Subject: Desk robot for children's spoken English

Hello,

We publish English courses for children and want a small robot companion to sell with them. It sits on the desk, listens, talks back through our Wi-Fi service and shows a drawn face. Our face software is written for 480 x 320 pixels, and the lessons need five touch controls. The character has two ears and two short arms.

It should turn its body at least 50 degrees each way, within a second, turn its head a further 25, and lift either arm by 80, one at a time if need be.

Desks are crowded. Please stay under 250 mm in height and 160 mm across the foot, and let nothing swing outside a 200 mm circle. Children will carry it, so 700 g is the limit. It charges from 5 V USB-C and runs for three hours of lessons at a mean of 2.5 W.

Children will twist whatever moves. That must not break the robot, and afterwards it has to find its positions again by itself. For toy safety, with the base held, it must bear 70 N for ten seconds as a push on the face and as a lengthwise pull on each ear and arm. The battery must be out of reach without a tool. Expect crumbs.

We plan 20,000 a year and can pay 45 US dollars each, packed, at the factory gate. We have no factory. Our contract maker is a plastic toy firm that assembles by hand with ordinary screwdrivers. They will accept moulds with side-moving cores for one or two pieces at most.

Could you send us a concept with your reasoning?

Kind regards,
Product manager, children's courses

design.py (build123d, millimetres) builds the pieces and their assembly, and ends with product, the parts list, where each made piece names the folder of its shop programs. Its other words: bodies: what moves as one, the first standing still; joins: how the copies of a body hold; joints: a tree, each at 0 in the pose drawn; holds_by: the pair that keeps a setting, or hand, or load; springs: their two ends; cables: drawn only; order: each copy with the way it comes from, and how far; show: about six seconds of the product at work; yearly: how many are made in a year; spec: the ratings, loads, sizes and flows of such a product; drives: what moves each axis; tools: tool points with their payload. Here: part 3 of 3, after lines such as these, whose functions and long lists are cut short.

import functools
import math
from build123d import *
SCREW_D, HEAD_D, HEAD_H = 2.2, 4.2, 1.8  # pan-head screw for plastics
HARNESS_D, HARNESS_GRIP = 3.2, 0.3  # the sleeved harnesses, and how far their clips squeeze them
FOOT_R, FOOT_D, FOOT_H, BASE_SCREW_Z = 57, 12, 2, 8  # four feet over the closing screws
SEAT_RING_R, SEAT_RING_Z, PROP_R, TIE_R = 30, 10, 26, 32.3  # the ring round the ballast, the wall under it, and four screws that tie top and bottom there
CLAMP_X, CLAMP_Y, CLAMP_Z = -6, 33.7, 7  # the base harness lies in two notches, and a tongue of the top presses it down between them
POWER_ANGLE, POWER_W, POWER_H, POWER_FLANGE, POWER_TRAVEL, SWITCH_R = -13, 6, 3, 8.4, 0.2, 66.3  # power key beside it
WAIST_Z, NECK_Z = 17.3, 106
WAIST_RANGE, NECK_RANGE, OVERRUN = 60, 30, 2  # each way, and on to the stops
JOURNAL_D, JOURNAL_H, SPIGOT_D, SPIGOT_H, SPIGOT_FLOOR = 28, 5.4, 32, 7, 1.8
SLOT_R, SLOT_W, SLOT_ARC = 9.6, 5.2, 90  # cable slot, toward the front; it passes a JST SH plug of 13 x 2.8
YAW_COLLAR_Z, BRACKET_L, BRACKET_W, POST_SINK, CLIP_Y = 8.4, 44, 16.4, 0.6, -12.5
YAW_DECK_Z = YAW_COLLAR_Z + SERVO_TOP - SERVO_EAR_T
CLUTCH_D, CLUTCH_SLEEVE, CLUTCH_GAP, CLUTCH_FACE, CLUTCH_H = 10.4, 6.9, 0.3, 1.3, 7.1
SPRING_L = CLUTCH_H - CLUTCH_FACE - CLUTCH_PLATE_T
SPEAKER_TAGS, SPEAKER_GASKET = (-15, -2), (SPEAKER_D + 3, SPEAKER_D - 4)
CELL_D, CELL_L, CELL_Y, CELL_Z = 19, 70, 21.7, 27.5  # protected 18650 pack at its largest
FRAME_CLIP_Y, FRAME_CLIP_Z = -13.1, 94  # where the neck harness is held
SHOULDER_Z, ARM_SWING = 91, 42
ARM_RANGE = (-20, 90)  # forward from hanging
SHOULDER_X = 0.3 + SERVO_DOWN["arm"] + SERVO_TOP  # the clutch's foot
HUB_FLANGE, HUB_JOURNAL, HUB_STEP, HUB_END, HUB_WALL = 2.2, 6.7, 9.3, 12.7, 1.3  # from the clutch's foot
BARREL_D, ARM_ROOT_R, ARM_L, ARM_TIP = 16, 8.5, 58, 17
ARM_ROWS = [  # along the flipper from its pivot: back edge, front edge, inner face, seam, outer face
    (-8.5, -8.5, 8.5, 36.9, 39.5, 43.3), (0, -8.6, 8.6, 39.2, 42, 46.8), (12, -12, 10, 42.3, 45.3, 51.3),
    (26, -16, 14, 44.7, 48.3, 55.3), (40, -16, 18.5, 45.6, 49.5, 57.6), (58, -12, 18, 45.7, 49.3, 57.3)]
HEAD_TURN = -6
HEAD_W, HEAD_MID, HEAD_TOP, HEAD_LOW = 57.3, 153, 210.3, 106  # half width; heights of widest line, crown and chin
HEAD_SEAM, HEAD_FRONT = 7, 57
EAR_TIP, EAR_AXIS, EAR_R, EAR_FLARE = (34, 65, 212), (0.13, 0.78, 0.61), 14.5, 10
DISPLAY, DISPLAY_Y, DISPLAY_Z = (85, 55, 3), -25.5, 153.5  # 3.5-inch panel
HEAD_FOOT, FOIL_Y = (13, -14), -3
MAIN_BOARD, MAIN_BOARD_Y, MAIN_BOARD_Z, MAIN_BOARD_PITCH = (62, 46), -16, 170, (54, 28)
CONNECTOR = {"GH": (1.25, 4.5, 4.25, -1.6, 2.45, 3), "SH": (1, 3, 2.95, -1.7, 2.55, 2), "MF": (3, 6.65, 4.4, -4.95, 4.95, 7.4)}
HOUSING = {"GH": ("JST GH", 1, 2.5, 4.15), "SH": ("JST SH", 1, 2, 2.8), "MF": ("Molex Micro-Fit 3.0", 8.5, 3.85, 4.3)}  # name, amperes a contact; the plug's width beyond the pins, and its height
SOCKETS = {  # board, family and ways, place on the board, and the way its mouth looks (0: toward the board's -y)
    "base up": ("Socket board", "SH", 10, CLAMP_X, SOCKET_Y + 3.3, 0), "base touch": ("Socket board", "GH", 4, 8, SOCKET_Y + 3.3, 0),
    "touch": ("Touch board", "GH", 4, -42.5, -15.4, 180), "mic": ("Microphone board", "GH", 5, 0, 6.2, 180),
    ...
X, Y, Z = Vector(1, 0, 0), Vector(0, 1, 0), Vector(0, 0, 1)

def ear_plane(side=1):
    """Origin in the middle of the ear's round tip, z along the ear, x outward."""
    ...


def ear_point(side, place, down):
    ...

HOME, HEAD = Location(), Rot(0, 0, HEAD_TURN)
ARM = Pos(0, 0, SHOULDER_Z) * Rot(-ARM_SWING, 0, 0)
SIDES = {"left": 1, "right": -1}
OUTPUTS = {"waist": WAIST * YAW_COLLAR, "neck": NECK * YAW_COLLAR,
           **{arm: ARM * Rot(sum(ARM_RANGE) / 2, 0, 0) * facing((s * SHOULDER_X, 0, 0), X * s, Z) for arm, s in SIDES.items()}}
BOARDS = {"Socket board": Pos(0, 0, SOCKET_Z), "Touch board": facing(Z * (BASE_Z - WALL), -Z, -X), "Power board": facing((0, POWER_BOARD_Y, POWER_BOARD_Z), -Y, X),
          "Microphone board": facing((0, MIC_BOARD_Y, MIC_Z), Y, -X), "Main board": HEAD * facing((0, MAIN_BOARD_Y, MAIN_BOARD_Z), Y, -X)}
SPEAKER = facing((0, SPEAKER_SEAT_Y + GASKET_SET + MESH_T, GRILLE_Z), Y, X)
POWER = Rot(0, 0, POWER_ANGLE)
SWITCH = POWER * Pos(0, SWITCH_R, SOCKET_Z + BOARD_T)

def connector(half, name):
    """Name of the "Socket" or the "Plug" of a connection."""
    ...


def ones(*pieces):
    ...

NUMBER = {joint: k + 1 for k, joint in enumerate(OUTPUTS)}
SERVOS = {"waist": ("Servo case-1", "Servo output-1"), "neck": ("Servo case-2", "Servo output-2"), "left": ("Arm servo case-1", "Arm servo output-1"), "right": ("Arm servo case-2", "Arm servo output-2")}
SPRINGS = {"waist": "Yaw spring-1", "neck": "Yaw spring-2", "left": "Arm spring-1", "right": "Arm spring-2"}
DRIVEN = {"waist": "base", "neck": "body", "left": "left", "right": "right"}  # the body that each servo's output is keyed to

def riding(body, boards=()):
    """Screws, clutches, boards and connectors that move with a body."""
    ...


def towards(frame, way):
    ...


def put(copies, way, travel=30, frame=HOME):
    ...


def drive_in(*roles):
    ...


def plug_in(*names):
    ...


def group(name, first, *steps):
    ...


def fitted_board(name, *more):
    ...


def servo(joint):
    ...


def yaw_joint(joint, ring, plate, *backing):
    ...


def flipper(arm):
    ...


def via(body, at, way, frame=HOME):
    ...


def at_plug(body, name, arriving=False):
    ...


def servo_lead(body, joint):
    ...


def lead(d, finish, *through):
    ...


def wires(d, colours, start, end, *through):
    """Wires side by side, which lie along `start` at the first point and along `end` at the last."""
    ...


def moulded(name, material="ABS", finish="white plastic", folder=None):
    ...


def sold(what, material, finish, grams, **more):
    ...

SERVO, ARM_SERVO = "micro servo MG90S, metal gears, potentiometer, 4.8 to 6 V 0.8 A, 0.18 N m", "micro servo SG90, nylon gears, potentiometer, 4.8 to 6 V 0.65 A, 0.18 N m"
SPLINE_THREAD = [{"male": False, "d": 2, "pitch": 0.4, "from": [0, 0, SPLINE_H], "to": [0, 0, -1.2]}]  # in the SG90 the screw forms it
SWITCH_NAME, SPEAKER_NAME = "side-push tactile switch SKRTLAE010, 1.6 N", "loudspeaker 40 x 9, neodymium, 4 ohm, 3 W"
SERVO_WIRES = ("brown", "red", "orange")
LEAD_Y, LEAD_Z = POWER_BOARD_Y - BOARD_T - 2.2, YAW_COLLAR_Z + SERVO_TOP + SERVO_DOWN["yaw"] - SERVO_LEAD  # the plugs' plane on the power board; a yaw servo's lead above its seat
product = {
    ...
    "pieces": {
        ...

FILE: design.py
        **{name: piece for sliding in ("Waist ring", "Neck ring", "Yaw spigot", "Shoulder hub", "Clutch hub") for name, piece in moulded(sliding, "acetal (POM)", "#e8e4d8 plastic").items()},
        **moulded("Clutch plate", "PA6", "black plastic"), **moulded("Speaker cup", "ABS", "black plastic"), **moulded("Display mask", "ABS", "black plastic"),
        **moulded("Visor", "PC", "#0c0c0e plastic"), **moulded("Visor rim", "ABS", "#55565a paint"), **moulded("Microphone boot", "silicone", "black rubber"),  # the visor is smoked, and the display shines through it
        **{name: {"folder": name.lower().replace(" ", "_"), "material": material, "finish": finish} for names, material, finish in (
            (("Ballast", "Clutch washer"), "steel DC01", "zinc steel"), (("Yaw spring", "Arm spring"), "spring steel", "steel"), (BOARDS, "FR4", "green"),
            (("Cell pad", "Speaker gasket", "Display gasket"), "foam", "black foam"), (("Speaker mesh",), "fabric", "black fabric")) for name in names},
        "Servo case": sold(SERVO, "PA6-GF30", "black plastic", 12.7),
        "Servo output": sold(SERVO, "brass", "brass", 0.7, threads=SPLINE_THREAD),
        "Arm servo case": sold(ARM_SERVO, "PC", "blue plastic", 8.8), "Arm servo output": sold(ARM_SERVO, "PA6", "white plastic", 0.2, threads=SPLINE_THREAD),
        "Speaker basket": sold(SPEAKER_NAME, "steel", "zinc steel", 17), "Speaker cone": sold(SPEAKER_NAME, "paper", "black paper", 0.4, flexible=True),
        "Cell": sold("lithium-ion pack 18650, 3.7 V 2600 mAh, high-drain cell, 70 milliohm, with 10 A protection and thermistor, AWG 18 leads", "steel", "blue plastic", 48),
        "Display": sold("TFT display 3.5 inch, 480 x 320, SPI, 3.3 V 0.4 W, 14-way flat cable", "glass", "black glass", 28),
        "Crown foil": sold("self-adhesive touch electrode, copper on polyimide, with lead", "copper", "copper", 0.2, flexible=True),
        "USB socket": sold("USB Type-C receptacle GCT USB4125, 5 V 3 A", "stainless steel", "steel", 0.6),
        "Switch body": sold(SWITCH_NAME, "PA6", "black plastic", 0.1), "Switch button": sold(SWITCH_NAME, "PA6", "grey plastic", 0.01),
        "Foot": {"bought": f"FOOT {FOOT_D}x{FOOT_H}", "finish": "light grey rubber"}, "Clutch screw": {"bought": "ISO7045 M2x8"},  # the screw has a locking patch
        **{f"Screw {length}": {"bought": f"TAPPING {SCREW_D}x{length}"} for length in (6.5, 9.5, 13, 16)},
        **{f"{half} {family}{ways}": sold(f"{HOUSING[family][0]} {what}, {ways}-way, {HOUSING[family][1]} A a contact", "PA6", "#efe9d6 plastic", round(0.03 * ways * CONNECTOR[family][0] ** 2, 2))
           for _, family, ways, *_ in SOCKETS.values() for half, what in (("Socket", "side-entry header"), ("Plug", "keyed crimp housing"))},
    },
    "bodies": {
        "base": ones("Base top", "Base bottom", "Ballast", "USB socket", "Switch body", "Waist ring", "Yaw spigot") + [f"Foot-{k}" for k in (1, 2, 3, 4)] + riding("base", ("Socket board", "Touch board")),
        "key": ones("Power key", "Switch button"),
        "body": ones("Foot plate", "Servo bracket", "Servo case", "Front frame", "Rear frame", "Cell pad", "Cell", "Front body", "Rear body", "Speaker gasket", "Speaker mesh", "Speaker basket", "Speaker cone",
                     "Speaker cup", "Microphone boot", "Neck cap", "Neck ring") + ["Arm servo case-1", "Arm servo case-2", "Yaw spigot-2"] + riding("body", ("Power board", "Microphone board")),
        "head": ones("Neck plate", "Head frame", "Display", "Display gasket", "Display mask", "Front head", "Visor rim", "Visor", "Left side pad", "Right side pad", "Crown foil", "Rear head", "Left ear", "Right ear")
        + ["Servo bracket-2", "Servo case-2", "Ear stem-1", "Ear stem-2"] + riding("head", ("Main board",)),
        "left": ones("Shoulder hub", "Left inner flipper", "Left outer flipper", "Screw plug") + riding("left"),
        "right": ones("Right inner flipper", "Right outer flipper") + ["Shoulder hub-2", "Screw plug-2"] + riding("right"),
    },
    "joins": [  # feet, touch board, cell, foams, mesh, foil and visor are stuck with adhesive tape, and feet and cell peel off
        *[[f"Foot-{k}", "Base bottom-1", "glue"] for k in (1, 2, 3, 4)],
        *[[*ones(a, b), "glue"] for a, b in (("Touch board", "Base top"), ("Cell pad", "Rear frame"), ("Cell", "Cell pad"), ("Speaker gasket", "Front body"), ("Speaker mesh", "Speaker gasket"),
                                            ("Speaker basket", "Speaker cup"), ("Display gasket", "Display mask"),
                                            ("Visor rim", "Front head"), ("Visor", "Front head"), ("Left side pad", "Front head"), ("Right side pad", "Front head"), ("Crown foil", "Front head"))],
        ["Screw plug-1", "Left inner flipper-1", "glue"], ["Screw plug-2", "Right inner flipper-1", "glue"],  # with solvent, so that no child gets them out
        ["USB socket-1", "Socket board-1", "solder"], ["Switch body-1", "Socket board-1", "solder"],
        *[[connector("Socket", name), f"{SOCKETS[name][0]}-1", "solder"] for name in SOCKETS],
        *[[connector("Plug", name), connector("Socket", name), "press"] for name in SOCKETS],  # held by a latch (GH, Micro-Fit) or a friction lock (SH), and unplugged by hand
    ],
    "joints": [
        {"name": "waist", "type": "hinge", "on": "base", "moves": "body", "at": [0, 0, WAIST_Z], "axis": Z, "range": [-WAIST_RANGE, WAIST_RANGE]},
        {"name": "neck", "type": "hinge", "on": "body", "moves": "head", "at": [0, 0, NECK_Z], "axis": Z, "range": [-NECK_RANGE - HEAD_TURN, NECK_RANGE - HEAD_TURN]},
        *[{"name": f"{arm} shoulder", "type": "hinge", "on": "body", "moves": arm, "at": [s * (SHOULDER_X + HUB_JOURNAL), 0, SHOULDER_Z], "axis": -X, "range": [end - ARM_SWING for end in ARM_RANGE]} for arm, s in SIDES.items()],
        {"name": "power key", "type": "slide", "on": "base", "moves": "key", "at": SWITCH.position, "axis": towards(POWER, -Y), "range": [0, POWER_TRAVEL], "holds_by": "hand"},  # the switch's own spring returns it
    ],
    # Rated: a third of the servo's stall torque or less. Peak: where the clutch slips, at a friction of 0.15.
    # Homing: on waking, and whenever the servos' current shows that a joint was forced, the controller runs each servo 5 degrees past both stops.
    # The link waits at its stop while the tooth slides on to the notch, so every clutch is seated again and the potentiometers read true.
    "drives": [{"joint": joint if joint not in SIDES else f"{joint} shoulder", "by": list(SERVOS[joint]), "brake": False,
                **({"rated": 0.05, "peak": 0.07, "speed": 180} if joint in SIDES else {"rated": 0.06, "peak": 0.12, "speed": 90})} for joint in SERVOS],
    "tools": [{"on": f"{arm.capitalize()} outer flipper-1", "at": (ARM * Pos(s * ARM_ROWS[-1][4], 0, -ARM_L)).position, "payload_kg": 0} for arm, s in SIDES.items()],
    "springs": [{"copy": copy, "from": [DRIVEN[joint], (OUTPUTS[joint] * Pos(0, 0, CLUTCH_H - SPRING_L)).position], "to": [DRIVEN[joint], (OUTPUTS[joint] * Pos(0, 0, CLUTCH_H)).position]} for joint, copy in SPRINGS.items()],
    # Rails:
    #   VBUS, 5 V 1.5 A: USB-C socket, resettable 2 A fuse, base harness (two 1 A contacts, three for the return), charger.
    #     A resistor caps the charger's intake at 1.2 A (1.3 at most); it starts at 0.5 A, and the motion controller raises that to what the CC line offers.
    #     The robot is fed first and the cell gets what is left; in a peak the cell helps out.
    #   Cell, 3.7 V, 1 A mean, 7.1 A for a tenth of a second when all four servos start during speech on a low cell (2.9 V):
    #     pack (10 A), plug (8.5 A), the charger's battery switch (6 A, 9 A for a second). It feeds both converters and the amplifier.
    #   Servo, 5 V 3 A: step-up converter (6.5 A in the coil, 5.6 needed) and shunt; the four servos stall at 2 x 0.8 + 2 x 0.65 = 2.9 A.
    #     The motion controller shuts it off on a stall, a watchdog timeout, a cell under 3.5 V or a long press on the power key.
    #   Logic, 5 V 0.8 A: a step-up converter of its own, which holds down to 2.5 V; the head takes 0.3 A, and 0.52 A while it transmits.
    #   Neck harness: resettable fuses on the power board, 0.5 A for the logic (one 1 A contact) and 0.75 A for the neck servo (two).
    #   3.3 V: a regulator on the power board (0.25 A: controller, microphone, touch board) and a step-down converter on the main board (2 A: Wi-Fi module, display).
    #   Backlight, 120 mA: a current sink on the main board, from the logic rail.
    #   Off: the charger's battery switch opens (12 microamperes) until the power key or USB wakes it. Two transistors part the unpowered head from the bus.
    # Loads and inputs:
    #   Waist and shoulder servos with their potentiometers: pulses from the motion controller, each by its own lead to the power board.
    #   Neck servo: servo rail through the neck harness, pulses from the Wi-Fi module, its lead to the main board. There are no brakes.
    #   Speaker: amplifier, speaker lead. Microphone: its lead, then the neck harness. Display: flat cable. Crown foil: its lead to the main board.
    #   Touch keys: touch lead, then the bus in the base harness. Power key: base harness, motion controller.
    "cables": [
        # Each harness is clamped on both sides of its joint, and flexes only between: the base harness in a slack bow under the ballast.
        lead(HARNESS_D, "black plastic", at_plug("base", "base up"), via("base", (CLAMP_X, CLAMP_Y, CLAMP_Z), -Y), via("base", (CLAMP_X, PROP_R - 1, CLAMP_Z), -Y),
             via("base", (-10, 11, 6.5), -Y), via("body", (-4, -3.5, 7.5), (0.6, -0.75, 0.25)), via("body", (0, -SLOT_R - 0.4, WAIST_Z), Z),
             via("body", (0, -SLOT_R - 0.8, WAIST_Z + SPIGOT_H), (0, -0.15, 1)), via("body", (0, CLIP_Y, WAIST_Z + YAW_DECK_Z - 1), (0, -0.1, 1)), at_plug("body", "body down", True)),
        lead(HARNESS_D, "black plastic", at_plug("body", "body up"), via("body", (0, FRAME_CLIP_Y, FRAME_CLIP_Z), (0, 0.6, 1)), via("body", (0, -SLOT_R - 0.2, NECK_Z - 2), Z),
             via("head", (0, -SLOT_R - 0.8, NECK_Z + SPIGOT_H), (0, -0.15, 1), HEAD), via("head", (0, CLIP_Y, NECK_Z + YAW_DECK_Z - 1), (0, -0.1, 1), HEAD),
             via("head", (-3, -13.5, 133.5), Z, HEAD), at_plug("head", "head down", True)),
        *wires(0.8, ("red", "black", "white", "yellow"), X, X, at_plug("base", "touch"), via("base", (42.5, 0, 9.6), Y), via("base", (32, 31, 9.5), (-1, 0.7, 0)), via("base", (14, 37, 10.4), (-1, 0.3, 0)),
               at_plug("base", "base touch", True)),

        # Microphone and speaker have leads of 115, so that they are plugged in with the chest held off; the loops then hang in the chest.
        *wires(0.8, ("red", "black", "white", "yellow", "blue"), Y, Y, at_plug("body", "mic"), via("body", (4.5, -26, 97), (1, 0.3, 0)), via("body", (12, -24, 85), (0.3, 0, -1)), via("body", (17, -23, 62), (0.1, 0, -1)),
               via("body", (23.5, -22.5, 48), X), via("body", (28.5, -21.5, 62), (0, 0.1, 1)), via("body", (28.5, -18.5, 86.5), (-0.1, 0.2, 1)), via("body", (25.4, -17.4, 90.3), -X), at_plug("body", "body mic", True)),
        *wires(0.9, ("red", "black"), Z + Y, X + Y, via("body", (*SPEAKER_TAGS, 3.8), Z, SPEAKER), via("body", (*SPEAKER_TAGS, 8), Z, SPEAKER), via("body", (-15, -20, 51), Z),
               via("body", (-15, -24, 83), Z), via("body", (-20.5, -23, 89), -X), via("body", (-26, -21.5, 81), -Z), via("body", (-26, -19.5, 46), -Z), via("body", (-22.5, -18, 40), X), at_plug("body", "speaker", True)),
        *wires(1.8, ("red", "white", "black"), Z, X, via("body", (CELL_D / 2, CELL_Y, 47), X), via("body", (15, CELL_Y - 8, 47), -Y), via("body", (15, -5, 43), (0, -0.7, -1)),
               via("body", (15, LEAD_Y + 4.3, 35.5), -Y), at_plug("body", "cell", True)),
        *wires(0.9, SERVO_WIRES, Y, Y + X, servo_lead("body", "waist"), via("body", (10.5, -4.5, WAIST_Z + LEAD_Z), -Y), via("body", (5, -9.6, WAIST_Z + LEAD_Z), -X), via("body", (-8, -9.8, 45), (-0.3, 0, -1)),
               via("body", (-10.5, LEAD_Y + 3.4, 40), -Y), at_plug("body", "waist", True)),
        *[wire for arm, s in SIDES.items() for wire in wires(0.9, SERVO_WIRES, X, X, servo_lead("body", arm), via("body", (s * 5, -4.6, 100.1), (s * 0.2, -1, 0)), via("body", (s * 6.3, -9.5, 99.2), (s * 0.2, -1, -0.6)),
                                                             via("body", (s * 8.5, -15, 92.5), (s * 0.8, -0.4, -1)), at_plug("body", arm, True))],
        *wires(0.9, SERVO_WIRES, Y, X, servo_lead("head", "neck"), via("head", (12.5, -5.5, NECK_Z + LEAD_Z - 0.5), (0.6, -1, 0), HEAD), at_plug("head", "neck", True)),
        *wires(0.8, ("white", "black"), Z, Y, at_plug("head", "crown"), via("head", (-38, -11, 176), Z, HEAD), via("head", (-24, FOIL_Y, 198), (1, 0, 0.9), HEAD), via("head", (-11, FOIL_Y, HEAD_TOP - 3.6), (1, 0, 0.5), HEAD)),
        lead(0.3, "#c8842c plastic", via("head", (39.2, DISPLAY_Y + DISPLAY[2], MAIN_BOARD_Z - 6), Y, HEAD), via("head", (39.2, -18, MAIN_BOARD_Z - 6), Y, HEAD), via("head", (35, -13.6, MAIN_BOARD_Z - 6), -X, HEAD),
             via("head", (MAIN_BOARD[0] / 2 - 1, -13.6, MAIN_BOARD_Z - 6), -X, HEAD)),
    ],
    "order": [
        *[servo(joint) for joint in OUTPUTS], fitted_board("Touch board"), fitted_board("Socket board", "USB socket-1", ones("Switch body", "Switch button")),
        fitted_board("Power board"), fitted_board("Microphone board"), fitted_board("Main board"), *[flipper(arm) for arm in SIDES],
        group("sole", "Base bottom-1", put("@Socket board", Z), *drive_in("socket board"), *plug_in("base up", "base touch")),
        group("neck", "Neck cap-1", *yaw_joint("neck", "Neck ring-1", "Neck plate-1")),  # the neck harness is then passed through the spigot, plug first, and pressed into the bracket's clip
        group("frame", "Front frame-1", put("@left flipper", Y, 70), put("@right flipper", Y, 70), put("Rear frame-1", Y), *drive_in("frame"), put("@neck", Z, 20), *drive_in("cap")),
        group("speaker", "Speaker cup-1", put(ones("Speaker basket", "Speaker cone"), -Y, 15)),
        group("chest", "Front body-1", put("Speaker gasket-1", Y, 40), put("Speaker mesh-1", Y, 40), put("@speaker", Y, 40), *drive_in("cup"),
              put("Microphone boot-1", Y, 40), put("@Microphone board", Y, 40), *drive_in("microphone"), *plug_in("mic")),
        group("mask", "Display mask-1", put("Display gasket-1", Y, 10)),
        group("screen", "Head frame-1", put("Display-1", -Y, 20, HEAD), put("@mask", -Y, 20, HEAD), *drive_in("mask")),  # built with the frame on its back
        group("face", "Front head-1", put("Visor rim-1", -Y, 20, HEAD), put("Visor-1", -Y, 20, HEAD), put("Left side pad-1", X, 12, HEAD), put("Right side pad-1", -X, 12, HEAD),
              {"put": ["Crown foil-1"], "path": [towards(HEAD, -Z * 4), towards(HEAD, Y * 30)]}),
        group("back of head", "Rear head-1", *[step for arm, s in SIDES.items() for step in (
            put(f"Ear stem-{NUMBER[arm] - 2}", -ear_plane(s).z_dir, 45, HEAD), put(f"{arm.capitalize()} ear-1", ear_plane(s).z_dir, 50, HEAD), *drive_in(f"{arm} ear"))]),
        {"put": ["Base top-1"]}, put("@Touch board", -Z), *plug_in("touch"), *yaw_joint("waist", "Waist ring-1", "Foot plate-1", put("Ballast-1", -Z)),
        put("Power key-1", -Z, 15), put("@sole", -Z),  # the base harness's free plug goes up through the spigot as the sole comes on
        *drive_in("base", "ties"), put([f"Foot-{k}" for k in (1, 2, 3, 4)], -Z, 10),
        put("@frame", Z, 45), *drive_in("frame feet"), put("@Power board", -Y, 40), *drive_in("power board"), *plug_in("body down", "body up", "waist", "left", "right"),
        put("Cell pad-1", Y), put("Cell-1", Y), *plug_in("cell", "speaker", "body mic"), put("@chest", -Y, 80), put("Rear body-1", Y, 50), *drive_in("body"),
        put("@screen", Z, 40), *drive_in("head feet"), put("@face", -Y, 60, HEAD), *drive_in("face"),
        put("@Main board", Y, 40, HEAD), *drive_in("main board"),
        *plug_in("neck", "crown"), {"put": [connector("Plug", "head down")], "path": [-Z * 3.5, towards(HEAD, -X * 26), towards(HEAD, Y * 40)]}, put("@back of head", Y, 50, HEAD), *drive_in("head"),
    ],
    "show": [
        {"move": {"power key": POWER_TRAVEL}, "seconds": 0.2}, {"move": {"power key": 0, "left shoulder": -42, "right shoulder": -42}, "light": True, "seconds": 0.6},
        {"move": {"waist": 45, "neck": 25, "left shoulder": 48}, "seconds": 1.1}, {"move": {"left shoulder": 10}, "seconds": 0.4}, {"move": {"left shoulder": 48}, "seconds": 0.4},
        {"move": {"waist": -35, "neck": -22, "left shoulder": -55, "right shoulder": 48}, "seconds": 1.4}, {"move": {"waist": 15, "neck": 30, "left shoulder": 48}, "seconds": 1},
        {"move": {"waist": 0, "neck": 0, "left shoulder": 0, "right shoulder": 0}, "seconds": 0.9}],
    "spec": {"grams": 550, "volts": 5, "watts": 2.5, "run_hours": 3,
             "loads": [  # for ten seconds, with the base held: a toy's ears and arms bear a pull of 70 N, and its face as hard a push
                 {"on": "Visor-1", "newtons": 70, "way": towards(HEAD, Y), "at": (HEAD * Pos(0, HEAD_SEAM - HEAD_FRONT, HEAD_MID)).position},
                 *[{"on": f"{arm.capitalize()} ear-1", "newtons": 70, "way": towards(HEAD, ear_plane(s).z_dir), "at": (HEAD * Pos(ear_point(s, (0, 0), -EAR_R))).position} for arm, s in SIDES.items()],
                 *[{"on": f"{arm.capitalize()} outer flipper-1", "newtons": 70, "way": towards(ARM, -Z), "at": (ARM * Pos(s * ARM_ROWS[-1][4], 0, -ARM_L)).position} for arm, s in SIDES.items()]]},
}
